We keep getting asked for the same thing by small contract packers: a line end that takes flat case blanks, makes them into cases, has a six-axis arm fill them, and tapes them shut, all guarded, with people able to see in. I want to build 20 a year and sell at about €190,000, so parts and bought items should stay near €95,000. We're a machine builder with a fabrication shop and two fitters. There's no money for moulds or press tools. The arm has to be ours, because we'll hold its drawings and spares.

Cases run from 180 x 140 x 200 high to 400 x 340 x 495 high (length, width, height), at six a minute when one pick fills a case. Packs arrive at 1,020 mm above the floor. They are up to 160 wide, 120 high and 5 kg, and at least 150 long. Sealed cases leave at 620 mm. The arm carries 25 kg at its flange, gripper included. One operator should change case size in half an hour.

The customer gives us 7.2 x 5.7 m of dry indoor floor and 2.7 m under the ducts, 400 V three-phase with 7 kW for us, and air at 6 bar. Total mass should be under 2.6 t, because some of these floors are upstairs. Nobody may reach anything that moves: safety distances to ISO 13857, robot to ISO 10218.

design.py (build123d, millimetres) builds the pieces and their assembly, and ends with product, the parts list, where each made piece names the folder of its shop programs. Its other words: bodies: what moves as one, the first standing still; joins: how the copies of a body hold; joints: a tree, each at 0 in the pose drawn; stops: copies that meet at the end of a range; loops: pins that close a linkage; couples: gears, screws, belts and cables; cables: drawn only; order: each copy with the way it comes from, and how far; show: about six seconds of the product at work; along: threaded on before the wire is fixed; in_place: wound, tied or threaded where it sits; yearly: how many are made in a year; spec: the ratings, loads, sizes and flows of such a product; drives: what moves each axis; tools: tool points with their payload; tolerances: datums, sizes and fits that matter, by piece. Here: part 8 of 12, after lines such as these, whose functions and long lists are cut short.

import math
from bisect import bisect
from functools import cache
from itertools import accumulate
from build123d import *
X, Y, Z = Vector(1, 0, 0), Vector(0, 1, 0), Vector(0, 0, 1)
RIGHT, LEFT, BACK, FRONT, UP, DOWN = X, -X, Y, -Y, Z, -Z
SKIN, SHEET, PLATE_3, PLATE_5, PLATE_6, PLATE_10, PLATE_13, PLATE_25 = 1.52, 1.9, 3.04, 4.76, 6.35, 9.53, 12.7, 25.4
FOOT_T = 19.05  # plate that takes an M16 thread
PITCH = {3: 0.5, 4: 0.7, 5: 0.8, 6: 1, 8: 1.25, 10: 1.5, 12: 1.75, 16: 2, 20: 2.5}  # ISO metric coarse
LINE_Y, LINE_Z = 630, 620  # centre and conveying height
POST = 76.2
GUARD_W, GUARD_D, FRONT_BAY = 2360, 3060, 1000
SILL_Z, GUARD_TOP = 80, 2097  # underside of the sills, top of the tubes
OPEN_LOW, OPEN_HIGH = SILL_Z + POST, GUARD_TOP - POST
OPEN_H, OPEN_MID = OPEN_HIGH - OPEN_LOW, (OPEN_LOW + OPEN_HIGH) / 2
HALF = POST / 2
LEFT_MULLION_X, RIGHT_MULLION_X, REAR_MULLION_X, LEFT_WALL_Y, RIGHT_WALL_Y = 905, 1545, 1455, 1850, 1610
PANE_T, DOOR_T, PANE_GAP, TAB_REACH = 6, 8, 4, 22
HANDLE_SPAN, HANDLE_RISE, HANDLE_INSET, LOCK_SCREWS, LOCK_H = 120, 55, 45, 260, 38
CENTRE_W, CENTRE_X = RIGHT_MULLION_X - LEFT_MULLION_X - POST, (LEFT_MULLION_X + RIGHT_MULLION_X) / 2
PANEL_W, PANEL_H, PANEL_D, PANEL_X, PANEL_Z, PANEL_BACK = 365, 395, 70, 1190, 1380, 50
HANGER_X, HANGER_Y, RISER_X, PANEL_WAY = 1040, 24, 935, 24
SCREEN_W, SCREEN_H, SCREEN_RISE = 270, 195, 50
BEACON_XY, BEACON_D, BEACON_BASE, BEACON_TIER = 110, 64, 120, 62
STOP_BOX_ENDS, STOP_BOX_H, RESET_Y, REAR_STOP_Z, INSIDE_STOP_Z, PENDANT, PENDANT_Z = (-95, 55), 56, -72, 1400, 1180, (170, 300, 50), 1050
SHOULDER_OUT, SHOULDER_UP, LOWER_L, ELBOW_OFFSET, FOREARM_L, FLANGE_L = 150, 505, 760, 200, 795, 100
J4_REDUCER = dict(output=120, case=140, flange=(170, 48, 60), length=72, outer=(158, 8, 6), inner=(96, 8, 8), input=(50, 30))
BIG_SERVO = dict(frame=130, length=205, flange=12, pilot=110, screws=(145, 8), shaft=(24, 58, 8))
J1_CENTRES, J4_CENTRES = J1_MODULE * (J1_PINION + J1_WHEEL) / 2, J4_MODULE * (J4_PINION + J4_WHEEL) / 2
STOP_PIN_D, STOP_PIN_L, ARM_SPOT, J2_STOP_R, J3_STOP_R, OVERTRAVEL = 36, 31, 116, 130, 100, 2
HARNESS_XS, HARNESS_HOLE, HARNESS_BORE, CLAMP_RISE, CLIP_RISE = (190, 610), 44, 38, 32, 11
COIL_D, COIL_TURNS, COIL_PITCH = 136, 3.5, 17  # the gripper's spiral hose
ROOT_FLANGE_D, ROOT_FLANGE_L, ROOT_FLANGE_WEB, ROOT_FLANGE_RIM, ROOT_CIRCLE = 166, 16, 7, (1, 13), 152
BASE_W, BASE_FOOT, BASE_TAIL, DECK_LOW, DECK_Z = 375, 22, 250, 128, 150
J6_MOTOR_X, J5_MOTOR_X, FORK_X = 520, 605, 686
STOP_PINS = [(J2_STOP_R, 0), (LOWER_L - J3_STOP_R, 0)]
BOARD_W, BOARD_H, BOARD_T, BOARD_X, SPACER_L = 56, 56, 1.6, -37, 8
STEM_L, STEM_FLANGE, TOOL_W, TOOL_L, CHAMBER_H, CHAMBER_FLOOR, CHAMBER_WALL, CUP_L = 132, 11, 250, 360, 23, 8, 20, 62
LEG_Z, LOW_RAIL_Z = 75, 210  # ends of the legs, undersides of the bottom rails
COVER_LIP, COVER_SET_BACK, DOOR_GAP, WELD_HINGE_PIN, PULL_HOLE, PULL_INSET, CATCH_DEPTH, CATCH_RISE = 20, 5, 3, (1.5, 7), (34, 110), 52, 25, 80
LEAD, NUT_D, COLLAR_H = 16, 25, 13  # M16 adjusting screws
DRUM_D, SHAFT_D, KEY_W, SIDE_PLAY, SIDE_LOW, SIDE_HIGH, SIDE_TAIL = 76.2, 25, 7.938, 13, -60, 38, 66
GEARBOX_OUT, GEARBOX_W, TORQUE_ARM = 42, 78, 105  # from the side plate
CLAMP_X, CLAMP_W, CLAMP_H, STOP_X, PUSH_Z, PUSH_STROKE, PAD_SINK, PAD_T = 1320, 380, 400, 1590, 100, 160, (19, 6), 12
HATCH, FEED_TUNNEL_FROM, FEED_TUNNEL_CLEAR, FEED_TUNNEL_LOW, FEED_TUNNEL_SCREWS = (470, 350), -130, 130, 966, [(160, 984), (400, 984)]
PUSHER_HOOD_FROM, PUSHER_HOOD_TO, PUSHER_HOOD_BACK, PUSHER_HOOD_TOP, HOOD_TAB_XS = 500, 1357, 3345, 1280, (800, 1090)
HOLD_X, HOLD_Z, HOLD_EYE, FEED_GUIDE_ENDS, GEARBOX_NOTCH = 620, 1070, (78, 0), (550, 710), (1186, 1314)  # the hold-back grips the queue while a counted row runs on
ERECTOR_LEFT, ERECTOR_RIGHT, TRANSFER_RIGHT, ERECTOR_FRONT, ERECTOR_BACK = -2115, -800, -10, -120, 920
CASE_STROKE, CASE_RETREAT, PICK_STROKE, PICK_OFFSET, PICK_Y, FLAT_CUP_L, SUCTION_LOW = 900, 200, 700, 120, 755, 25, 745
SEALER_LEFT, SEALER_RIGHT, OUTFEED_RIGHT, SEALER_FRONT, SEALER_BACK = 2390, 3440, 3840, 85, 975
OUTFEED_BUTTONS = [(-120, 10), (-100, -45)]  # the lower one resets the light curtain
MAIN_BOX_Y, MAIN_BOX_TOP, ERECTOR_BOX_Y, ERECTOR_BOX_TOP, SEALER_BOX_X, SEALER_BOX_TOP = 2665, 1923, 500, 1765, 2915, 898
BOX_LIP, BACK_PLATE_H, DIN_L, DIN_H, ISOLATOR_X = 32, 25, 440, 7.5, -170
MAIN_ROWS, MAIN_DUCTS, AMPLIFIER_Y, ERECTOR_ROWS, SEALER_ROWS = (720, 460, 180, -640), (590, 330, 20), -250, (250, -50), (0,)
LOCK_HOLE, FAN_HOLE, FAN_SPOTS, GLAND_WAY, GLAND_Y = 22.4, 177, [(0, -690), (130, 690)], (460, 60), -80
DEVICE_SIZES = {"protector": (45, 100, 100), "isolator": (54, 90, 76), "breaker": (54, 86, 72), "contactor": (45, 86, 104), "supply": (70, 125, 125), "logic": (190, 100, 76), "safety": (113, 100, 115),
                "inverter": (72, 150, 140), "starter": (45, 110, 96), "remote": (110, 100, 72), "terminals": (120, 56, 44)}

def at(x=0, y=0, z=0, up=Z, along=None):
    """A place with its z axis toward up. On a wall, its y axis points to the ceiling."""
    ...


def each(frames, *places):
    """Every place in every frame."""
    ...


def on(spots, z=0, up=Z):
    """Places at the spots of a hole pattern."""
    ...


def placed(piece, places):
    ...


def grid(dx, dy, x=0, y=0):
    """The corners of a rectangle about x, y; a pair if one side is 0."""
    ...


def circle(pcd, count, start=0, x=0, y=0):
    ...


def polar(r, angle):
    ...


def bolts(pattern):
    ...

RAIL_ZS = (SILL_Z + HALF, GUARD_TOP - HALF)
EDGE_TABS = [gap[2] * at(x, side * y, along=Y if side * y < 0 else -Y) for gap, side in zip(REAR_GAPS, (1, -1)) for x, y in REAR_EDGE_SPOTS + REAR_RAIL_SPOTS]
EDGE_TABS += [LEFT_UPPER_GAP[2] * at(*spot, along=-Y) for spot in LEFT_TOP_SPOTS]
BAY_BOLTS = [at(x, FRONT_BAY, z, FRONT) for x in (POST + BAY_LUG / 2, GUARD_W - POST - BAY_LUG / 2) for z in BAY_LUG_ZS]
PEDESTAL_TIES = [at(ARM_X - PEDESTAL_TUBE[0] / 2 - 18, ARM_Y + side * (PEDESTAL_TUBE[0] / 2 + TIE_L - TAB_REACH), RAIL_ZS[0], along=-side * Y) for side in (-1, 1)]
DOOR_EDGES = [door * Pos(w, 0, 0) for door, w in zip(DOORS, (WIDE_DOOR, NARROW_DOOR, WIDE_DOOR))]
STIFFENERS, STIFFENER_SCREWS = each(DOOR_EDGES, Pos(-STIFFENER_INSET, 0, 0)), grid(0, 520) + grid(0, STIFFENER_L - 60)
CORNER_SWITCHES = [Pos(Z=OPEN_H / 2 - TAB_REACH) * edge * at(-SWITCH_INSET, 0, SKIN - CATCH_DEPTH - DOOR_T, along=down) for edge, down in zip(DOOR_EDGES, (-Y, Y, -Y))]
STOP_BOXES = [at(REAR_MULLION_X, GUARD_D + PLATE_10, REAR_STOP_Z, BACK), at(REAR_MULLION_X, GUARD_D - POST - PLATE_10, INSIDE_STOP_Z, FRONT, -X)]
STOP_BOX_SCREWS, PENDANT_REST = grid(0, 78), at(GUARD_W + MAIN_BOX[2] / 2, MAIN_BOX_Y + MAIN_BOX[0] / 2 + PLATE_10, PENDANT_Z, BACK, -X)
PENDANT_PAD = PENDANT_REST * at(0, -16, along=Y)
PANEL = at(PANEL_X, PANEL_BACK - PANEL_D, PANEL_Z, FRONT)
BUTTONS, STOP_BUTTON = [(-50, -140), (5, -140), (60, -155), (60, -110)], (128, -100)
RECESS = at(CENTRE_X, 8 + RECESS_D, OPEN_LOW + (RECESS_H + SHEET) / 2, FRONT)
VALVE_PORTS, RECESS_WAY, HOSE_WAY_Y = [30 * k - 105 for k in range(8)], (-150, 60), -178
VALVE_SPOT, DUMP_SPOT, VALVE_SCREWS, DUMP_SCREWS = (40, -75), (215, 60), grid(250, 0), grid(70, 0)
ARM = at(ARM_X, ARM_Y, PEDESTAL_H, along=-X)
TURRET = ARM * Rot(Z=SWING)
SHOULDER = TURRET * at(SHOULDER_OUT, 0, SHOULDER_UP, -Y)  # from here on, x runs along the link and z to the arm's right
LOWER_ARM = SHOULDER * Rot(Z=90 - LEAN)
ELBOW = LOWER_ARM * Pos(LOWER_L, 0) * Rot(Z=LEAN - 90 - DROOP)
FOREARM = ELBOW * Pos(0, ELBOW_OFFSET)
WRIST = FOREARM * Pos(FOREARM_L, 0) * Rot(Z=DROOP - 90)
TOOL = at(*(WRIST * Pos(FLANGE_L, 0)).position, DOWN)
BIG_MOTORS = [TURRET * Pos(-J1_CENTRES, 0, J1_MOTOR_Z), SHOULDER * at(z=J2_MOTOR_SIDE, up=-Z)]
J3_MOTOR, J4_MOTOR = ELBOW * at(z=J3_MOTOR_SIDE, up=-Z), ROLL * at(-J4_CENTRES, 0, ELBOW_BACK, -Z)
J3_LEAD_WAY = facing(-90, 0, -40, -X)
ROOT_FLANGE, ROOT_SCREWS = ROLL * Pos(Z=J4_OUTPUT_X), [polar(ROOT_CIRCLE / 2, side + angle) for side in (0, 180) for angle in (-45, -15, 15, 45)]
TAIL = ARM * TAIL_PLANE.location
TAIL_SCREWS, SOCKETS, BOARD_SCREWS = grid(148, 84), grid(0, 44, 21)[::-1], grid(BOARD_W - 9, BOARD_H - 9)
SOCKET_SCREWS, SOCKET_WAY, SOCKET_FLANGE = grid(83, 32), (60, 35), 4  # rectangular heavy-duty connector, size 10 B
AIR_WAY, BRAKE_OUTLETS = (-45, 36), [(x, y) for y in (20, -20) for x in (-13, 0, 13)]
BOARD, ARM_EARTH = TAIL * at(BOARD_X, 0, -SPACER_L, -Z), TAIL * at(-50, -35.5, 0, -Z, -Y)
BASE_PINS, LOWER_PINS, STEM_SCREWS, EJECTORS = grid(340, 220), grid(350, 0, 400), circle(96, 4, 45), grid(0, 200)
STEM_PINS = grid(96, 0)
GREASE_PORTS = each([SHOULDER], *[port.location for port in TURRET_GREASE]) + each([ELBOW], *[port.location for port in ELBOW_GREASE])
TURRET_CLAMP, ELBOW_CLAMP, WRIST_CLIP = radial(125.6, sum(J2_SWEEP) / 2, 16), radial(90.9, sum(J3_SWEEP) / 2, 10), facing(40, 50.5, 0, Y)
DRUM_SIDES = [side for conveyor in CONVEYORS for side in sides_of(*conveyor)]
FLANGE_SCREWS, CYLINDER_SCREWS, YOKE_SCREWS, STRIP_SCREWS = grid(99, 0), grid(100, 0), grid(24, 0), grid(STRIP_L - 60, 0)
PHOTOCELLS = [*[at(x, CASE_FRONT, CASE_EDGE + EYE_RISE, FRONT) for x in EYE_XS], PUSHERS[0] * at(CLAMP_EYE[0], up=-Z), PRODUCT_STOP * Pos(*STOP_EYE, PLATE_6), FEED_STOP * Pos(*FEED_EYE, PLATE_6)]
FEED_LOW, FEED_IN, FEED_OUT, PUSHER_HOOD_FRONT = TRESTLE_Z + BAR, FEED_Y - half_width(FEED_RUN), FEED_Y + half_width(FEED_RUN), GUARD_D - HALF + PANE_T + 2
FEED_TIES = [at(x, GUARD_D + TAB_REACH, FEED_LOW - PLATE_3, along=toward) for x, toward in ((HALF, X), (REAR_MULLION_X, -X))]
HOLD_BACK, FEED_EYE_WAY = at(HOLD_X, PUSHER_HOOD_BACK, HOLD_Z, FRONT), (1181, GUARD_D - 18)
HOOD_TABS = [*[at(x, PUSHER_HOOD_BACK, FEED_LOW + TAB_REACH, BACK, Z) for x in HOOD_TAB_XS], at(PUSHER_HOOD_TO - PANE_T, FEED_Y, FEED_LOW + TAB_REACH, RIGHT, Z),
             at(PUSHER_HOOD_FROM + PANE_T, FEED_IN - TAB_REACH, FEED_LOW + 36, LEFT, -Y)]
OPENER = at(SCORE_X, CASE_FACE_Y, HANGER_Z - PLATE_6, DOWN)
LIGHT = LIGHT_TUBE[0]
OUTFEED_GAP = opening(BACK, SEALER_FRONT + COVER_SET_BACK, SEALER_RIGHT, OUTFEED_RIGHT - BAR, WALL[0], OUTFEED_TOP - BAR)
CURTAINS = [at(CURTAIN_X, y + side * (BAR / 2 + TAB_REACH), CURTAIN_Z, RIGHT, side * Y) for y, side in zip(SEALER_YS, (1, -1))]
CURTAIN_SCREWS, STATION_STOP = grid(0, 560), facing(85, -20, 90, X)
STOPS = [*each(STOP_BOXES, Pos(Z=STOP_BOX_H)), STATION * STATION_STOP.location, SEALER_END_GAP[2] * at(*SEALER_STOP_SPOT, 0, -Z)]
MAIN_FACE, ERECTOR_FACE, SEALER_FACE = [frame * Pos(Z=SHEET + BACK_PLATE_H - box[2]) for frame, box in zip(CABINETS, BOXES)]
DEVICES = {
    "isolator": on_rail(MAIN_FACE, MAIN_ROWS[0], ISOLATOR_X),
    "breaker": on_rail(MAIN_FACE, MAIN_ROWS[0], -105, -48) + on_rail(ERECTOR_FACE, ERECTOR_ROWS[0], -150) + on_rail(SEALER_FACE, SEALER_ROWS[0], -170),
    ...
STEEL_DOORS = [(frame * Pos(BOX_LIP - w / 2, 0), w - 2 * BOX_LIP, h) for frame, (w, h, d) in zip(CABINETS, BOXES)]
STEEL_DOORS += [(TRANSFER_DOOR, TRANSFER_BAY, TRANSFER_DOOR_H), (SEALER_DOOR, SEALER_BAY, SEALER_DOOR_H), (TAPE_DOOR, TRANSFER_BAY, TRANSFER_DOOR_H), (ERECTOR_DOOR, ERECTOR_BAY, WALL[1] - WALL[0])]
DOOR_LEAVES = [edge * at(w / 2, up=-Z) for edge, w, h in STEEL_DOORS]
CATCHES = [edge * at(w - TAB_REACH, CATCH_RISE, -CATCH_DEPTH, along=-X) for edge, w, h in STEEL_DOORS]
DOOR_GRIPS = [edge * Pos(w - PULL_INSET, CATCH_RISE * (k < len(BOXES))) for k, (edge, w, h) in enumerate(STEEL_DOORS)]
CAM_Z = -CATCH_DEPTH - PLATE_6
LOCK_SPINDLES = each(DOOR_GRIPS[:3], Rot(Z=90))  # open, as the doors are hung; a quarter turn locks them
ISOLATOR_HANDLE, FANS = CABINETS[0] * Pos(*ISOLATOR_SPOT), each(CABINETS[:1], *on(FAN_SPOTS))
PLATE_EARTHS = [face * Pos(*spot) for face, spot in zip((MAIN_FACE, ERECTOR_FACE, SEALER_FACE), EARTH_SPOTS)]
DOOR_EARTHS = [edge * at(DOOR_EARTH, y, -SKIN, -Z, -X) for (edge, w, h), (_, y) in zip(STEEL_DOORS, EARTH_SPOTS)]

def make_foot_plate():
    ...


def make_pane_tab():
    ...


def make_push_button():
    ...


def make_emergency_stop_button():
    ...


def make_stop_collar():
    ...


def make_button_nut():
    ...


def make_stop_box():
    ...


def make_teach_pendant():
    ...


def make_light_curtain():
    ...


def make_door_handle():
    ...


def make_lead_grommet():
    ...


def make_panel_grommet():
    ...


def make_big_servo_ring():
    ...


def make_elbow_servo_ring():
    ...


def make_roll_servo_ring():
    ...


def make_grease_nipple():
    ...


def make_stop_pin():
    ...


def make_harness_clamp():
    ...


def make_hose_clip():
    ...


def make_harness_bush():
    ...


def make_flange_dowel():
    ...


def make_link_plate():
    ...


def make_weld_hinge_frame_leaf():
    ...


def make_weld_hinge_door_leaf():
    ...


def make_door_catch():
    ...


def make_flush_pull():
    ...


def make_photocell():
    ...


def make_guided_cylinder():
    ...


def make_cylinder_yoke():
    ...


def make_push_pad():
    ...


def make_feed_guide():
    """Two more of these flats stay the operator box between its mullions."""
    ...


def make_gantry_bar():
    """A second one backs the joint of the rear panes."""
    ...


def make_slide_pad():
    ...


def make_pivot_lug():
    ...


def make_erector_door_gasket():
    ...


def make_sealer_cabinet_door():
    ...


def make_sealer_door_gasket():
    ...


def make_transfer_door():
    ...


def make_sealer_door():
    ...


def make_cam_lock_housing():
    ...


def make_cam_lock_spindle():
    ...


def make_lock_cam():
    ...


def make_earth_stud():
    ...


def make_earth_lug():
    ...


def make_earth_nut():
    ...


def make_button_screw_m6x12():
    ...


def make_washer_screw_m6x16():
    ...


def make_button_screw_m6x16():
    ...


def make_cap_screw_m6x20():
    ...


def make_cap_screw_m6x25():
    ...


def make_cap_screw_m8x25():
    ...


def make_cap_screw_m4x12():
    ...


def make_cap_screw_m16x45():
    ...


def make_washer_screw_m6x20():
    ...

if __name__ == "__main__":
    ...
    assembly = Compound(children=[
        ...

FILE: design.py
        DOOR_LEAVES[1] * make_erector_door_gasket(),  # Erector door gasket-1
        DOOR_EARTHS[1] * make_earth_stud(),  # Earth stud-6
        DOOR_EARTHS[1] * make_earth_lug(),  # Earth lug-6
        DOOR_EARTHS[1] * Pos(Z=4) * make_earth_nut(),  # Earth nut-6
        DOOR_GRIPS[1] * make_cam_lock_housing(),  # Cam lock housing-2
        LOCK_SPINDLES[1] * make_cam_lock_spindle(),  # Cam lock spindle-2
        DOOR_GRIPS[1] * at(z=-SKIN, up=-Z) * make_button_nut(),  # Button nut-10
        LOCK_SPINDLES[1] * Pos(Z=CAM_Z) * make_lock_cam(),  # Lock cam-2
        LOCK_SPINDLES[1] * at(z=CAM_Z - 4, up=-Z) * make_button_screw_m6x12(),  # Button screw M6x12, lock patch-50
        DOOR_LEAVES[2] * make_sealer_cabinet_door(),  # Sealer cabinet door-1
        DOOR_LEAVES[2] * make_sealer_door_gasket(),  # Sealer door gasket-1
        DOOR_EARTHS[2] * make_earth_stud(),  # Earth stud-7
        DOOR_EARTHS[2] * make_earth_lug(),  # Earth lug-7
        DOOR_EARTHS[2] * Pos(Z=4) * make_earth_nut(),  # Earth nut-7
        DOOR_GRIPS[2] * make_cam_lock_housing(),  # Cam lock housing-3
        LOCK_SPINDLES[2] * make_cam_lock_spindle(),  # Cam lock spindle-3
        DOOR_GRIPS[2] * at(z=-SKIN, up=-Z) * make_button_nut(),  # Button nut-11
        LOCK_SPINDLES[2] * Pos(Z=CAM_Z) * make_lock_cam(),  # Lock cam-3
        LOCK_SPINDLES[2] * at(z=CAM_Z - 4, up=-Z) * make_button_screw_m6x12(),  # Button screw M6x12, lock patch-51
        *placed(make_transfer_door(), DOOR_LEAVES[3::2]),  # Transfer door
        DOOR_LEAVES[4] * make_sealer_door(),  # Sealer door-1
        DOOR_GRIPS[4] * make_door_handle(),  # Door handle-4
        *placed(make_button_screw_m6x12(), each([DOOR_GRIPS[4]], *on(grid(0, HANDLE_SPAN), -SKIN, -Z))),  # Button screw M6x12, lock patch
        *placed(make_weld_hinge_frame_leaf(), [edge * spot for edge, w, h in STEEL_DOORS for spot in on(grid(0, 0.7 * h))]),  # Weld hinge frame leaf
        *placed(make_weld_hinge_door_leaf(), [edge * spot for edge, w, h in STEEL_DOORS for spot in on(grid(0, 0.7 * h))]),  # Weld hinge door leaf
        *placed(make_flush_pull(), DOOR_GRIPS[3::2]),  # Flush pull
        *placed(make_big_servo_ring(), BIG_MOTORS),  # Big servo ring
        J3_MOTOR * make_elbow_servo_ring(),  # Elbow servo ring-1
        J4_MOTOR * make_roll_servo_ring(),  # Roll servo ring-1
        *placed(make_grease_nipple(), GREASE_PORTS),  # Grease nipple
        *placed(make_stop_pin(), each([LOWER_ARM], *on(STOP_PINS, ARM_SPOT, -Z))),  # Stop pin

        *placed(make_harness_bush(), [LOWER_ARM * at(x, 0, ARM_SPOT, -Z) for x in HARNESS_XS]),  # Harness bush
        ELBOW * J3_LEAD_WAY.location * make_panel_grommet(),  # Panel grommet-3
        *placed(make_harness_clamp(), [SHOULDER * TURRET_CLAMP.location, ELBOW * ELBOW_CLAMP.location]),  # Harness clamp
        WRIST * WRIST_CLIP.location * make_hose_clip(),  # Hose clip-1
        *placed(make_cap_screw_m8x25(), each([ROOT_FLANGE], *on(bolts(J4_REDUCER["inner"]), ROOT_FLANGE_WEB))),  # Cap screw M8x25, thread lock
        *placed(make_cap_screw_m6x25(), each([ROOT_FLANGE], *on(ROOT_SCREWS, ROOT_FLANGE_RIM[0], -Z))),  # Cap screw M6x25, thread lock
        *placed(make_flange_dowel(), each([TOOL], *on(STEM_PINS, STEM_L - 6))),  # Flange dowel
        *placed(make_cap_screw_m6x20(), each([TOOL], *on(STEM_SCREWS, STEM_L - STEM_FLANGE, -Z))),  # Cap screw M6x20, thread lock
        *placed(make_cap_screw_m4x12(), each(each([TAIL], *on(SOCKETS, PLATE_5)), *on(SOCKET_SCREWS, SOCKET_FLANGE))),  # Cap screw M4x12, thread lock
        *placed(make_pane_tab(), each(HOOD_TABS, Pos(Z=-PLATE_6))),  # Pane tab
        *placed(make_washer_screw_m6x16(), each(HOOD_TABS, Pos(Z=PANE_T))),  # Washer screw M6x16
        *placed(make_washer_screw_m6x16(), [at(x, y, z, up) for y, up in ((FEED_IN - PANE_T, FRONT), (FEED_OUT + PANE_T, BACK)) for x, z in FEED_TUNNEL_SCREWS]),  # Washer screw M6x16
        *placed(make_pane_tab(), [at(*(tie.position - Z * PLATE_6), along=Y) for tie in FEED_TIES]),  # Pane tab
        *placed(make_link_plate(), each(FEED_TIES, Pos(42, 0))),  # Link plate
        *placed(make_button_screw_m6x12(), each(FEED_TIES, Pos(Z=PLATE_3))),  # Button screw M6x12, lock patch
        at(*FEED_EYE_WAY, FEED_LOW) * make_lead_grommet(),  # Lead grommet-6
        HOLD_BACK * make_guided_cylinder(),  # Guided cylinder-3
        HOLD_BACK * make_cylinder_yoke(),  # Cylinder yoke-3
        *placed(make_button_screw_m6x16(), each([HOLD_BACK], *on(CYLINDER_SCREWS, PLATE_3))),  # Button screw M6x16, lock patch
        HOLD_BACK * Pos(Z=20) * make_push_pad(),  # Push pad-3
        *placed(make_washer_screw_m6x16(), each([HOLD_BACK], *on(YOKE_SCREWS, 20 + PAD_T - PAD_SINK[1]))),  # Washer screw M6x16
        HOLD_BACK * at(*HOLD_EYE, 0, -Z) * make_photocell(),  # Photocell-8
        at(POST, GUARD_D - HALF - LIGHT / 2, OPEN_MID, X) * make_gantry_bar(),  # Gantry bar-2
        *placed(make_pane_tab(), each(EDGE_TABS, Pos(Z=-PLATE_6))),  # Pane tab
        *placed(make_washer_screw_m6x16(), each(EDGE_TABS, Pos(Z=PANE_T))),  # Washer screw M6x16
        *placed(make_pivot_lug(), each(BAY_BOLTS, Pos(Z=PLATE_10 / 2))),  # Pivot lug
        *placed(make_foot_plate(), each(BAY_BOLTS, Pos(Z=-FOOT_T))),  # Foot plate
        *placed(make_cap_screw_m16x45(), each(BAY_BOLTS, Pos(Z=PLATE_10))),  # Cap screw M16x45, thread lock
        *placed(make_pane_tab(), each(PEDESTAL_TIES, Pos(Z=-PLATE_6))),  # Pane tab
        *placed(make_button_screw_m6x12(), each(PEDESTAL_TIES, Pos(Z=PLATE_3))),  # Button screw M6x12, lock patch
        *placed(make_feed_guide(), [at(CENTRE_X, PANEL_BACK, PANEL_Z + y, BACK) for _, y in grid(0, PANEL_H - 65)]),  # Feed guide
        *placed(make_washer_screw_m6x20(), each(STIFFENERS, *on(STIFFENER_SCREWS))),  # Washer screw M6x20
        *placed(make_pane_tab(), each(CORNER_SWITCHES, Pos(Z=-PLATE_6))),  # Pane tab
        *placed(make_door_catch(), CORNER_SWITCHES),  # Door catch
        *placed(make_slide_pad(), each(STOP_BOXES, Pos(Z=-PLATE_10))),  # Slide pad
        *placed(make_stop_box(), STOP_BOXES),  # Stop box
        *placed(make_button_screw_m6x12(), each(STOP_BOXES, *on(STOP_BOX_SCREWS, 4))),  # Button screw M6x12, lock patch
        *placed(make_stop_collar(), STOPS),  # Stop collar
        *placed(make_emergency_stop_button(), each(STOPS, Pos(Z=1.5))),  # Emergency stop button
        *placed(make_push_button(), each(STOP_BOXES, Pos(0, RESET_Y, STOP_BOX_H))),  # Push button
        STOPS[3] * at(z=-SKIN, up=-Z) * make_button_nut(),  # Button nut-12
        *placed(make_pane_tab(), each(CURTAINS, *on(CURTAIN_SCREWS, -PLATE_6))),  # Pane tab
        *placed(make_light_curtain(), CURTAINS),  # Light curtain
        *placed(make_button_screw_m6x12(), each(CURTAINS, *on(CURTAIN_SCREWS, 6))),  # Button screw M6x12, lock patch
        PENDANT_REST * make_teach_pendant(),  # Teach pendant-1
        PENDANT_PAD * Pos(Z=-PLATE_10) * make_slide_pad(),  # Slide pad-5
        *placed(make_button_screw_m6x12(), each([PENDANT_PAD], *on(STOP_BOX_SCREWS, 4))),  # Button screw M6x12, lock patch
        CATCHES[6] * Pos(Z=-PLATE_6) * make_pane_tab(),  # Pane tab-87
        DOOR_GRIPS[6] * make_flush_pull(),  # Flush pull-3
        OUTFEED_GAP[2] * at(*OUTFEED_BUTTONS[1], 0, -Z) * make_push_button(),  # Push button-8
        OUTFEED_GAP[2] * Pos(*OUTFEED_BUTTONS[1], SKIN) * make_button_nut(),  # Button nut-13
        TAIL * Pos(*AIR_WAY, PLATE_5) * make_lead_grommet(),  # Lead grommet-7
    ])


# ---- Materials, finishes and the words of the product
STEEL, SHEET_STEEL, STAINLESS, SHAFT_STEEL, GEAR_STEEL = "mild steel S235", "steel DC01", "stainless steel 304", "steel C45", "alloy steel 42CrMo4"
IRON, CAST_ALLOY, ALLOY, SHEET_ALLOY = "cast iron", "aluminium A356", "aluminium 6061-T6", "aluminium 5052-H32"
SPINNING_ALLOY, GLAZING, HOOD_SHEET, POLYTHENE, RUBBER, LAMINATE = "aluminium 1050-H14", "PC", "PET", "HDPE", "rubber NBR", "FR4"
WHITE, GREY, DARK, BLUE = "#dadad8 paint", "#aeb1b1 paint", "#55544f paint", "#16409a paint"
SLATE, BLACK, ZINC = "#5c6163 paint", "black plastic", "zinc steel"


def made(folder, material, finish, **more):
    return {"folder": folder, "material": material, "finish": finish, **more}


def bought(name, finish=None, grams=None, *threads, **more):
    words = {"finish": finish, "grams": grams, "threads": [t for group in threads for t in group]}
    return {"bought": name, **{k: v for k, v in words.items() if v}, **more}


def female(m, z0, z1, spots=((0, 0),), plane=Plane.XY, pitch=None):
    ends = lambda x, y: {"from": plane.from_local_coords((x, y, z0)), "to": plane.from_local_coords((x, y, z1))}
    return [{"male": False, "d": m, "pitch": pitch or PITCH[m], **ends(x, y)} for x, y in spots]


def male(*sizes, **more):
    return [{**thread, "male": True} for thread in female(*sizes, **more)]


def copies(piece, first, last):
    return [f"{piece}-{k}" for k in range(first, last + 1)]


def joined(how, copy, others):
    return [[copy, other, how] for other in others]


def point(frame, x=0, y=0, z=0):
    return (frame * Pos(x, y, z)).position


def way(frame, direction):
    return point(frame, *direction) - frame.position


def joint(kind, name, parent, frame, span=None, moves=None, **more):
    """A joint about or along the z axis of frame."""
    limits = {"range": list(span)} if span else {}
    return {"name": name, "type": kind, "on": parent, "moves": moves or name, "at": frame.position, "axis": way(frame, Z), **limits, **more}


def drive(name, fixed, moving, rated, peak, speed, **more):
    return {"joint": name, "by": [fixed, moving], "rated": rated, "peak": peak, "speed": speed, **more}


def stop(name, value, one, other):
    return {"joint": name, "at": value, "between": [one, other]}


def couple(follows, driver, one, other, **more):
    return {"follows": follows, "drive": driver, "between": [one, other], **more}


J1_UNIT = "hollow cycloidal reducer RV-100C 36.75:1, 980 N m, with angular-contact bearings, lip seal, and O-rings on case and output"
J2_UNIT = "cycloidal reducer RV-125N 121:1, 1225 N m, with angular-contact bearings, lip seal, and O-rings on case and output"
J3_UNIT = "cycloidal reducer RV-42N 121:1, 412 N m, with angular-contact bearings, lip seal, and O-rings on case and output"
J4_UNIT = "hollow strain wave reducer size 40, 50:1, sealed, with crossed roller bearing"
J5_UNIT = "strain wave reducer size 25, 80:1, sealed, with crossed roller bearing"
J6_UNIT = "right-angle bevel and planetary gearbox 40:1, sealed, flange output ISO 9409-1-50-4-M6"
BIG_MOTOR = "AC servo motor 400 V 2 kW 11.5 N m, with 24 V brake 20 N m and absolute encoder"
ELBOW_MOTOR = "AC servo motor 400 V 1.3 kW 4.1 N m, with 24 V brake 8 N m and absolute encoder"
ROLL_MOTOR = "AC servo motor 400 V 400 W 1.27 N m, frame 80, with 24 V brake 1.9 N m and absolute encoder"
WRIST_MOTOR = "AC servo motor 400 V 400 W 1.27 N m, frame 60, with 24 V brake 1.3 N m and absolute encoder"
ROTARY_UNIT = "pneumatic rotary actuator 90 degrees, 10 N m at 6 bar, cushioned, with end sensors"
TAPE_UNIT = "case sealing tape head 50 mm with braked reel spindle"
SIDE_MOTOR = "geared motor 400 V 190 W, 25:1, 112 rpm, 13 N m, shaft 20 x 72"


def belt_joints(name, frame, centres, parent="frame"):
    return [joint("hinge", name, parent, frame), joint("hinge", f"{name} idler", parent, frame * Pos(centres, 0))]


def door_joint(name, frame, **more):
    return joint("hinge", name, "frame", frame * at(WELD_HINGE_PIN[0], 0, WELD_HINGE_PIN[1], -Y), (0, 90), holds_by="hand", **more)


WORM_MOTOR = "hollow-shaft worm geared motor 400 V 250 W, 15:1, 93 rpm, 20 N m, with clamp collar and torque arm"
WIDE_ROLLER, NARROW_ROLLER = "conveyor roller 76 x 410 on ball bearings, M10 axle", "conveyor roller 76 x 170 on ball bearings, M10 axle"
PUSH_UNIT = "guided pneumatic cylinder, bore 25, stroke 160, 6 bar, with end sensors"
SHORT_SLIDE = "guided rodless pneumatic cylinder, bore 32, stroke 260, 6 bar, with end sensors"


def axle_threads(run):
    reach = run[1] / 2 + SIDE_PLAY
    return female(10, reach, reach - 22) + female(10, -reach, 22 - reach)


FEED_MOTOR = "geared motor 24 V 25 W, 100:1, 30 rpm, 6 N m"
CASE_AXIS_UNIT, PICK_AXIS_UNIT = [f"toothed-belt linear axis with profile rail, stroke {stroke}, 5:1 gearhead, servo motor with drive 400 V 400 W and absolute encoder" for stroke in (CASE_STROKE, PICK_STROKE)]
JACK_UNIT = "self-locking worm gearbox jack 2.5 kN with lead screw Tr16x4, 1 mm a turn"
LEAD_RATIO = PITCH[LEAD] / 360


def crank_range(travel):
    """The turns of a screw, in degrees, that move its nut through travel along the screw's axis."""
    return sorted(-end / LEAD_RATIO for end in travel)


CAM_LOCK = "quarter-turn cam lock 22 mm with square drive and friction spring"
CABINET_NAMES = ("main cabinet", "erector cabinet", "sealer cabinet")
STEEL_DOOR_NAMES = ("main cabinet door", "erector cabinet door", "sealer cabinet door", "transfer door", "sealer door", "tape door", "erector door")
STEEL_DOOR_COPIES = [f"{name.capitalize()}-1" for name in STEEL_DOOR_NAMES[:5]] + ["Transfer door-2", "Erector back panel-1"]
# ---- Cables and hoses. A route is a list of corners, each with the body that holds it.
POWER, SIGNAL, HOSE, HARNESS, EARTH = "black rubber", "#8a8c8e rubber", "#30343a rubber", "#16307a rubber", "green-yellow rubber"


def via(body, *corners, frame=Location()):
    return [(body, point(frame, *corner)) for corner in corners]


def lane(route, offset):
    """The route of a neighbour in the same loom, which starts offset from it."""
    corners = [(route[0][0], route[0][1] + offset)]
    for (_, before), (body, corner), (_, after) in zip(route, route[1:], route[2:]):
        u, v = (corner - before).normalized(), (after - corner).normalized()
        mitre = offset - u * (offset.dot(u + v) / u.dot(u + v))
        corners.append((body, corner + mitre))
        offset = mitre - v * mitre.dot(v)
    return corners + [(route[-1][0], route[-1][1] + offset)]


def cable(d, finish, route):
    """Straight runs, and bends of five diameters' radius where the runs leave room for them."""
    runs = [after - before for (_, before), (_, after) in zip(route, route[1:])]
    room = [run.length * (0.95 if k in (0, len(runs) - 1) else 0.48) for k, run in enumerate(runs)]
    through = [[*route[0], runs[0].normalized()]]
    for k, (body, corner) in enumerate(route[1:-1]):
        u, v = runs[k].normalized(), runs[k + 1].normalized()
        reach = min(max(5 * d * math.tan(math.radians(u.get_angle(v)) / 2), 1), room[k], room[k + 1])
        through += [[body, corner - u * reach, u], [body, corner + v * reach, v]]
    return {"d": d, "finish": finish, "through": through + [[*route[-1], runs[-1].normalized()]]}


def plug(body, frame, motor, lead):
    """The last two corners on the way into a servo motor's plug."""
    x, z = -motor["frame"] / 2, 0.87 * motor["length"]
    return via(body, (x - lead, 0, z), (x, 0, z), frame=frame)


def earth_lug(body, stud, lead):
    """The last two corners on the way into an earth stud's ring terminal."""
    return via(body, (0, -lead, 5), (0, -22, 5), frame=stud)


def arm_harness():
    """Each motor has a power, an encoder and a brake lead. Between a clamp and a bush the loom lies in a loop that lasts for the whole range of J2, and of J3."""
    (sx, sy, _), (ex, ey, _) = [clamp.offset(CLAMP_RISE).origin for clamp in (TURRET_CLAMP, ELBOW_CLAMP)]
    (low, high), (power, signal) = HARNESS_XS, SOCKETS
    loom = (via("frame", (-110, 0, 66), (0, 0, 66), (0, 0, DECK_LOW), frame=ARM) + via("turret", (0, 0, 320), frame=TURRET)
            + via("turret", (-160, 70, -45), (-55, 175, -45), (sx, sy, -45), (sx, sy, 60), frame=SHOULDER)
            + via("lower arm", (330, -75, 55), (330, 40, 50), (low, 0, 55), (low, 0, 162), (high, 0, 162), (high, 0, 55), (505, 5, 55), (515, 115, 55), frame=LOWER_ARM)
            + via("elbow", (ex, ey, 55), (ex, ey, -45), (-160, -60, -40), (-150, 60, -20), frame=ELBOW))
    across = lambda spot, shift=(0, 0): way(ARM, (0, spot[0] + shift[0], spot[1] + shift[1]))
    strand = lambda spot, count: lane(loom, across(spot))[:count]
    inlet = lambda spot, dx, dy: via("frame", (spot[0] + dx, spot[1] + dy, PLATE_5 - 14), (spot[0] + dx, spot[1] + dy, -60), frame=TAIL)
    j1, j4, j5, j2, j6, tool = circle(26, 6)
    sleeve = circle(12.4, 6) + grid(3, 0)
    # The wrist's leads twist along the J4 axis. Their plugs are fitted after threading, and their slack lets each motor be plugged up outside its pocket.
    through_j4 = lambda k: via("elbow", (-120, ELBOW_OFFSET + sleeve[k][0], sleeve[k][1]), (40, ELBOW_OFFSET + sleeve[k][0], sleeve[k][1]), frame=ELBOW) + via("forearm", (415, *sleeve[k]), frame=FOREARM)
    to_j5 = lambda s: via("forearm", (465, 40, 15 + s), (660, 40, 15 + s), (660, -30, 25 + s), (665, -30 + s, -28), (665, s, -28), (J5_MOTOR_X + 30, s, -28), frame=FOREARM)
    to_j6 = lambda s: via("forearm", (435, s, -38), (475, s, -38), (475, s, -5), (450, s, 28), (J6_MOTOR_X - 30, s, 28), frame=FOREARM)
    branches = [strand(j1, 4) + via("turret", (0, -100, 370), (-220, -100, 400), frame=TURRET) + plug("turret", BIG_MOTORS[0], BIG_SERVO, 50),
                strand(j2, 4) + via("turret", (0, 100, 370), frame=TURRET) + plug("turret", BIG_MOTORS[1], BIG_SERVO, 60),
                loom[:-1] + via("elbow", (-150, 0, -40), (-63, 0, -40), (-63, 0, -85), (-50, 0, -102), frame=ELBOW),
                strand(j4, 20) + via("elbow", (-110, ELBOW_OFFSET - J4_CENTRES - 30, 0), (-47.5, ELBOW_OFFSET - J4_CENTRES - 30, 0), frame=ELBOW)]
    heavy, light = [(-2.5, 0), (4.5, 0), (1.5, 4.5)], [(-2.5, 0), (3, 0), (0.5, 3.5)]
    motors = [[lane(branch, across(shift)) for shift in shifts] for branch, shifts in zip(branches, (heavy, heavy, heavy, light))]
    motors += [[lane(loom, across(spot, shift)) + through_j4(k) + tail(s) for shift, k, s in zip(light, ways, (0, 6, -5))] for spot, ways, tail in ((j5, (0, 1, 7), to_j5), (j6, (4, 5, 6), to_j6))]
    cables = []
    for (supply, encoder, brake), d, pin, outlet in zip(motors, (9, 9, 9, 6, 6, 6), [(x, y) for x in (-18, 0, 18) for y in (-8, 8)], BRAKE_OUTLETS):
        cables += [cable(d, HARNESS, inlet(power, *pin) + supply), cable(5, HARNESS, inlet(signal, *pin) + encoder),
                   cable(3, HARNESS, via("frame", (*outlet, BOARD_T), (*outlet, 50), frame=BOARD) + brake)]
    # The gripper's hose and lead leave the forearm in its fork, loop over J5 to a clip, and go on as a spiral that winds and unwinds round the stem with J6.
    clip_x, clip_y, _ = WRIST_CLIP.offset(CLIP_RISE).origin
    spiral = lambda z: [(*polar(COIL_D / 2, 180 - 45 * k), z + COIL_PITCH * k / 8) for k in range(1, round(8 * COIL_TURNS) + 1)]
    to_tool = lambda z: (via("forearm", (465, -40, z), (645, -40, z), (672, 0, z), (715, 0, z), (700, 110, z), (800, 120, z), frame=FOREARM)
                         + via("wrist", (-40, 85, z), (clip_x - 25, clip_y, z), (clip_x + 35, clip_y, z), frame=WRIST)
                         + via("tool", *spiral(z), (90, EJECTORS[0][1] + z, STEM_L - 42), (42, EJECTORS[0][1] + z, STEM_L - 42), frame=TOOL))
    ejectors = lambda z: via("tool", *[(x, y, STEM_L - 42 + z) for x, (_, y) in zip((-42, -75, -75, -42), sorted(EJECTORS * 2))], frame=TOOL)
    return cables + [cable(4, HARNESS, inlet(signal, 9, 0) + lane(loom, across(tool, light[1])) + through_j4(2) + to_tool(3)),
                     cable(6, HARNESS, ARM_AIR + via("frame", (*AIR_WAY, 70), (*AIR_WAY, -60), frame=TAIL) + lane(loom, across(tool, light[0])) + through_j4(3) + to_tool(-2)),
                     cable(6, HOSE, ejectors(4)), cable(4, POWER, ejectors(-4)),
                     cable(3, EARTH, inlet(power, -25, 0) + via("frame", (-30, -35, -50), frame=TAIL) + via("frame", (0, -16, 8), frame=ARM_EARTH)),
                     cable(4, POWER, inlet(signal, -9, 0) + via("frame", (-19, 0, 45), (-19, 0, BOARD_T), frame=BOARD))]


def panel_wire(face, source, load, aisle):
    """Between the lower terminals of two devices in a cabinet; from row to row it runs down the aisle beside the rails."""
    a, b = [point(face.inverse() * DEVICES[kind][k], dx, -DEVICE_SIZES[kind][1] / 2, 6 + aisle % 4 * 6) for (kind, k), dx in ((source, 10), (load, -10))]
    ya, yb = a.Y - 32, b.Y - 32
    x = DIN_L / 2 + 25 + 6 * (aisle // 2)
    turns = [(a.X, min(ya, yb)), (b.X, min(ya, yb))] if abs(ya - yb) < 60 else [(a.X, ya), (x, ya), (x, yb), (b.X, yb)]
    return cable(5, POWER, via("frame", a, *[(*turn, a.Z) for turn in turns], b, frame=face))


def cabinet_wiring():
    main = [(("isolator", 0), ("breaker", 0)), (("isolator", 0), ("breaker", 1)), (("breaker", 0), ("contactor", 0)), (("contactor", 1), ("contactor", 0)),
            (("breaker", 1), ("supply", 0)), (("supply", 0), ("protector", 0)), (("logic", 0), ("protector", 0)), (("safety", 0), ("protector", 0)),
            (("logic", 0), ("terminals", 2)), (("logic", 0), ("safety", 0)), *[(("logic", 0), ("inverter", k)) for k in range(3)], *[(("safety", 0), ("contactor", k)) for k in range(2)],
            *[(("contactor", 1), ("inverter", k)) for k in range(3)], *[(("inverter", k), ("terminals", k)) for k in range(3)],
            (("logic", 0), ("terminals", 1)), (("safety", 0), ("terminals", 1)), (("contactor", 1), ("terminals", 0))]
    module = lambda k: [(("terminals", 3 + k), ("breaker", 2 + k)), (("starter", 2 * k), ("breaker", 2 + k)), (("starter", 2 * k + 1), ("breaker", 2 + k)),
                        (("starter", 2 * k), ("terminals", 3 + k)), (("starter", 2 * k + 1), ("terminals", 3 + k)), (("remote", k), ("terminals", 3 + k))]
    wires = [panel_wire(face, *pair, aisle) for face, pairs in ((MAIN_FACE, main), (ERECTOR_FACE, module(0)), (SEALER_FACE, module(1))) for aisle, pair in enumerate(pairs)]
    for face, row, block_x, plate_stud, door_stud, name in zip((MAIN_FACE, ERECTOR_FACE, SEALER_FACE), (MAIN_ROWS[3], ERECTOR_ROWS[1], SEALER_ROWS[0]), (-180, -50, -34), PLATE_EARTHS, DOOR_EARTHS, CABINET_NAMES):
        low = point(face.inverse() * plate_stud, y=-70).Y
        wires += [cable(4, EARTH, via("frame", (block_x, row - 28, 12), (block_x, low, 12), frame=face) + earth_lug("frame", plate_stud, 70)),
                  cable(4, EARTH, earth_lug("frame", plate_stud, 130)[::-1] + earth_lug(f"{name} door", door_stud, 130))]
    fan = via("frame", (-150, MAIN_ROWS[3] - 28, 30), (-150, -850, 30), (-330, -850, 200), frame=MAIN_FACE) + via("main cabinet door", (-300, -60, -50), (-FAN_HOLE / 2, -60, -50), frame=FANS[0])
    for kind, x in (("safety", 180), ("logic", 160)):  # the amplifier's encoder values, and its bus
        start = point(MAIN_FACE.inverse() * DEVICES[kind][0], 0, -DEVICE_SIZES[kind][1] / 2, 55)
        wires.append(cable(5, SIGNAL, via("frame", start, (start.X, start.Y - 30, start.Z), (x, start.Y - 30, 180), (x, AMPLIFIER_Y + 145, 180), frame=MAIN_FACE)))
    return wires + [cable(4, POWER, fan)] + [cable(d, POWER, via("frame", (x, AMPLIFIER_Y - 145, 22), (x, MAIN_ROWS[3] + 28, 22), frame=MAIN_FACE)) for d, x in ((12, -170), (14, -102), (10, -80), (6, 34))]


def cell_wiring():
    """The loom leaves the main cabinet's floor and is tied under the sills."""
    loom = via("frame", (0, MAIN_ROWS[3] - 28, 22), (0, -720, 22), (0, -820, 85), frame=MAIN_FACE)
    loom += via("frame", (loom[-1][1].X, MAIN_BOX_Y, 22), (2125, MAIN_BOX_Y, LOOM_Z), (2125, 930, LOOM_Z), (1330, 930, LOOM_Z))

    def strand(d, finish, offset, count, *turns):
        """After count corners of the loom, each turn sets one or more coordinates."""
        return lead(d, finish, lane(loom, Y * offset)[:count], *turns)

    case_motor, pick_motor, feed_motor = [point(side, 15, -245, GEARBOX_OUT + GEARBOX_W / 2) for side in DRUM_SIDES[::2]]
    entry_eye, exit_eye, clamp_eye, product_eye, feed_eye = [point(cell, z=45) for cell in PHOTOCELLS]
    stop_boxes = [point(box, 28, y, 40) for box, y in zip(STOP_BOXES, STOP_BOX_ENDS)]
    hole, screen, riser = point(RECESS, *RECESS_WAY), point(PANEL, 19 - SCREEN_W / 2, SCREEN_RISE, -30), POST + 8
    mains = via("frame", (GUARD_W + 110, GUARD_D + 100, 8), (GUARD_W + 110, MAIN_BOX_Y - 205, 8)) + via("frame", (-205, -800, 83), (-290, -680, 30), (-290, MAIN_ROWS[0] + 130, 30), frame=MAIN_FACE)
    to_panel, stop_button = lane(loom, Y * -21)[:7], point(PANEL, *STOP_BUTTON, PLATE_3 - 43.5)
    to_panel += onward(to_panel, dict(y=150), dict(x=RISER_X + 3), dict(y=riser + 14), dict(z=RAIL_ZS[1] + 1), dict(y=HANGER_Y + 3), dict(x=HANGER_X), dict(z=PANEL_Z + 160))
    cables = [cable(16, POWER, mains + via("frame", (0, 130, 22), (0, 45, 22), frame=DEVICES["isolator"][0])),
              strand(6, SIGNAL, 90, 4, dict(x=REAR_MULLION_X), dict(y=GUARD_D + 50), dict(z=FEED_LOW + 10), dict(y=GUARD_D + 20, z=OPEN_MID - LOCK_SCREWS / 2 + 15)),
              strand(10, POWER, 78, 4, dict(x=feed_motor.X), dict(y=feed_motor.Y), dict(z=feed_motor.Z)),
              strand(10, POWER, 52, 6, dict(x=1145), dict(y=1140), dict(z=560), dict(x=pick_motor.X, y=pick_motor.Y, z=670), dict(z=pick_motor.Z)),
              strand(5, SIGNAL, 42, 6, dict(x=1075), dict(y=1120), dict(z=800), dict(x=product_eye.X), dict(y=product_eye.Y - 25), dict(z=product_eye.Z), dict(y=product_eye.Y)),
              strand(10, POWER, 14, 7, dict(y=180), dict(x=case_motor.X), dict(y=case_motor.Y), dict(z=case_motor.Z)),
              strand(6, SIGNAL, 4, 7, dict(y=170), dict(x=LEFT_MULLION_X), dict(y=riser + 20), dict(z=OPEN_MID), dict(y=0)),
              strand(6, SIGNAL, -4, 7, dict(y=160), dict(x=RISER_X - 14), dict(y=riser), dict(z=OPEN_HIGH + 15), dict(x=BEACON_XY + 100), dict(x=BEACON_XY, y=BEACON_XY), dict(z=GUARD_TOP + PLATE_3 + BEACON_BASE - 8)),
              lead(8, SIGNAL, to_panel, dict(y=screen.Y, z=screen.Z), dict(x=screen.X)),
              lead(5, SIGNAL, lane(to_panel, Y * 7), dict(y=stop_button.Y - 8, z=stop_button.Z + 35), dict(x=stop_button.X), dict(z=stop_button.Z + 10)),
              *[strand(5, SIGNAL, offset, 7, dict(y=eye.Y - 25), dict(x=eye.X), dict(z=eye.Z), dict(y=eye.Y)) for offset, eye in ((60, entry_eye), (-116, clamp_eye))],
              strand(5, SIGNAL, -108, 5, dict(y=exit_eye.Y - 25), dict(x=exit_eye.X, z=400), dict(z=exit_eye.Z), dict(y=exit_eye.Y)),
              strand(5, SIGNAL, 98, 4, dict(x=FEED_EYE_WAY[0]), dict(y=GUARD_D + 8), dict(z=FEED_LOW - 150), dict(y=FEED_EYE_WAY[1], z=FEED_LOW - 50), dict(z=feed_eye.Z), dict(y=feed_eye.Y), dict(x=feed_eye.X)),
              strand(5, SIGNAL, 104, 4, dict(x=HOLD_X + HOLD_EYE[0]), dict(y=PUSHER_HOOD_BACK + 80), dict(z=HOLD_Z), dict(y=PUSHER_HOOD_BACK + 45)),
              *[strand(6, SIGNAL, offset, 4, dict(x=end.X), dict(y=end.Y), dict(z=end.Z)) for offset, end in zip((110, 117), stop_boxes)],
              strand(8, SIGNAL, -31, 7, dict(y=300), dict(x=hole.X - 8), dict(z=hole.Z), dict(y=hole.Y - 45), dict(y=hole.Y - 17, z=CELL_VALVES.position.Z), dict(x=CELL_VALVES.position.X - 135)),
              strand(6, SIGNAL, -40, 7, dict(y=170), dict(x=RIGHT_MULLION_X), dict(y=riser + 20), dict(z=OPEN_MID), dict(y=0))]
    pendant = point(PENDANT_REST, -PENDANT[0] / 2, 40, 30)
    cables.append(strand(8, SIGNAL, 126, 4, dict(y=pendant.Y), dict(x=pendant.X + 60), dict(z=pendant.Z), dict(x=pendant.X)))
    for edge, switch in zip(DOOR_EDGES, CORNER_SWITCHES):  # each corner switch is in series with its door's lock
        lock, behind = point(edge, HALF), point(edge, -3, 0, -POST - 12)
        cables.append(lead(3, SIGNAL, via("frame", (12, 0, 10), (40, 0, 10), frame=switch), dict(y=behind.Y), dict(x=behind.X), dict(z=lock.Z + 3), dict(x=lock.X), dict(y=lock.Y)))
    for d, offset, spot in zip((20, 14), (-74, -94), SOCKETS):
        socket = point(TAIL, *spot, PLATE_5 + 12)
        cables.append(strand(d, POWER, offset, 5, dict(y=1480), dict(x=socket.X + 4 * d, y=socket.Y), dict(z=socket.Z), dict(x=socket.X)))
    erector, sealer = lane(loom, Y * 29)[:6], lane(loom, Y * -52)[:5]
    erector += onward(erector, dict(x=-150), dict(x=-400, y=ERECTOR_BACK + 8, z=LOW_RAIL_Z - 10), dict(x=-1900), dict(x=ERECTOR_AISLE, y=LINE_Y - 110), dict(z=330), dict(y=ERECTOR_BOX_Y + 24, z=600))
    sealer += onward(sealer, dict(y=1150), dict(x=2600), dict(x=SEALER_BOX_X + 22, y=SEALER_BACK, z=LOW_RAIL_Z - 10), dict(y=SEALER_AISLE))
    cables += [cable(14, POWER, erector + lane(ERECTOR_LOOM, Y * 24)[::-1]), cable(14, POWER, sealer + lane(SEALER_LOOM, X * 22)[::-1])]
    for k, (x, y) in enumerate(BUTTONS):
        back, run, row = PLATE_3 - 45, -63 + 4 * (k % 2), 20 - 10 * (k % 2)
        cables += [cable(3, SIGNAL, via("frame", (x + dx, y, back), (x + dx, y, run), (0.8 * x + dx, row, run), (0.8 * x + dx, row, PLATE_3 - 45), frame=PANEL)) for dx in (-4, 4)]
    return cables + [cable(3, SIGNAL, via("frame", (19 - SCREEN_W / 2, 10, -30), (-PANEL_W / 2, 10, -30), frame=PANEL)),
                     cable(4, SIGNAL, via("frame", (DUMP_SPOT[0], DUMP_SPOT[1] - 27.5, 17), (DUMP_SPOT[0], VALVE_SPOT[1], 17), (VALVE_SPOT[0] + 135, VALVE_SPOT[1], 17), frame=RECESS))]


def onward(route, *turns):
    """Further corners: each turn changes the coordinates, or the body, that it names."""
    corners = [route[-1]]
    for turn in turns:
        body, last = corners[-1]
        corners.append((turn.get("body", body), Vector(turn.get("x", last.X), turn.get("y", last.Y), turn.get("z", last.Z))))
    return corners[1:]


def lead(d, finish, route, *turns):
    return cable(d, finish, route + onward(route, *turns))


def to_suction_head(k):
    """Turns of the k-th lead to the suction head: one hanging loop for each axis, behind and above the cases."""
    side = 7 * k
    return (dict(y=865 - side), dict(x=-1280), dict(z=1320), dict(x=-1600 - side, body="case carriage"), dict(z=1668), dict(y=430), dict(z=1430),
            dict(x=-1680 - side, y=600, body="blank pick"), dict(z=OPENER.position.Z - 22))
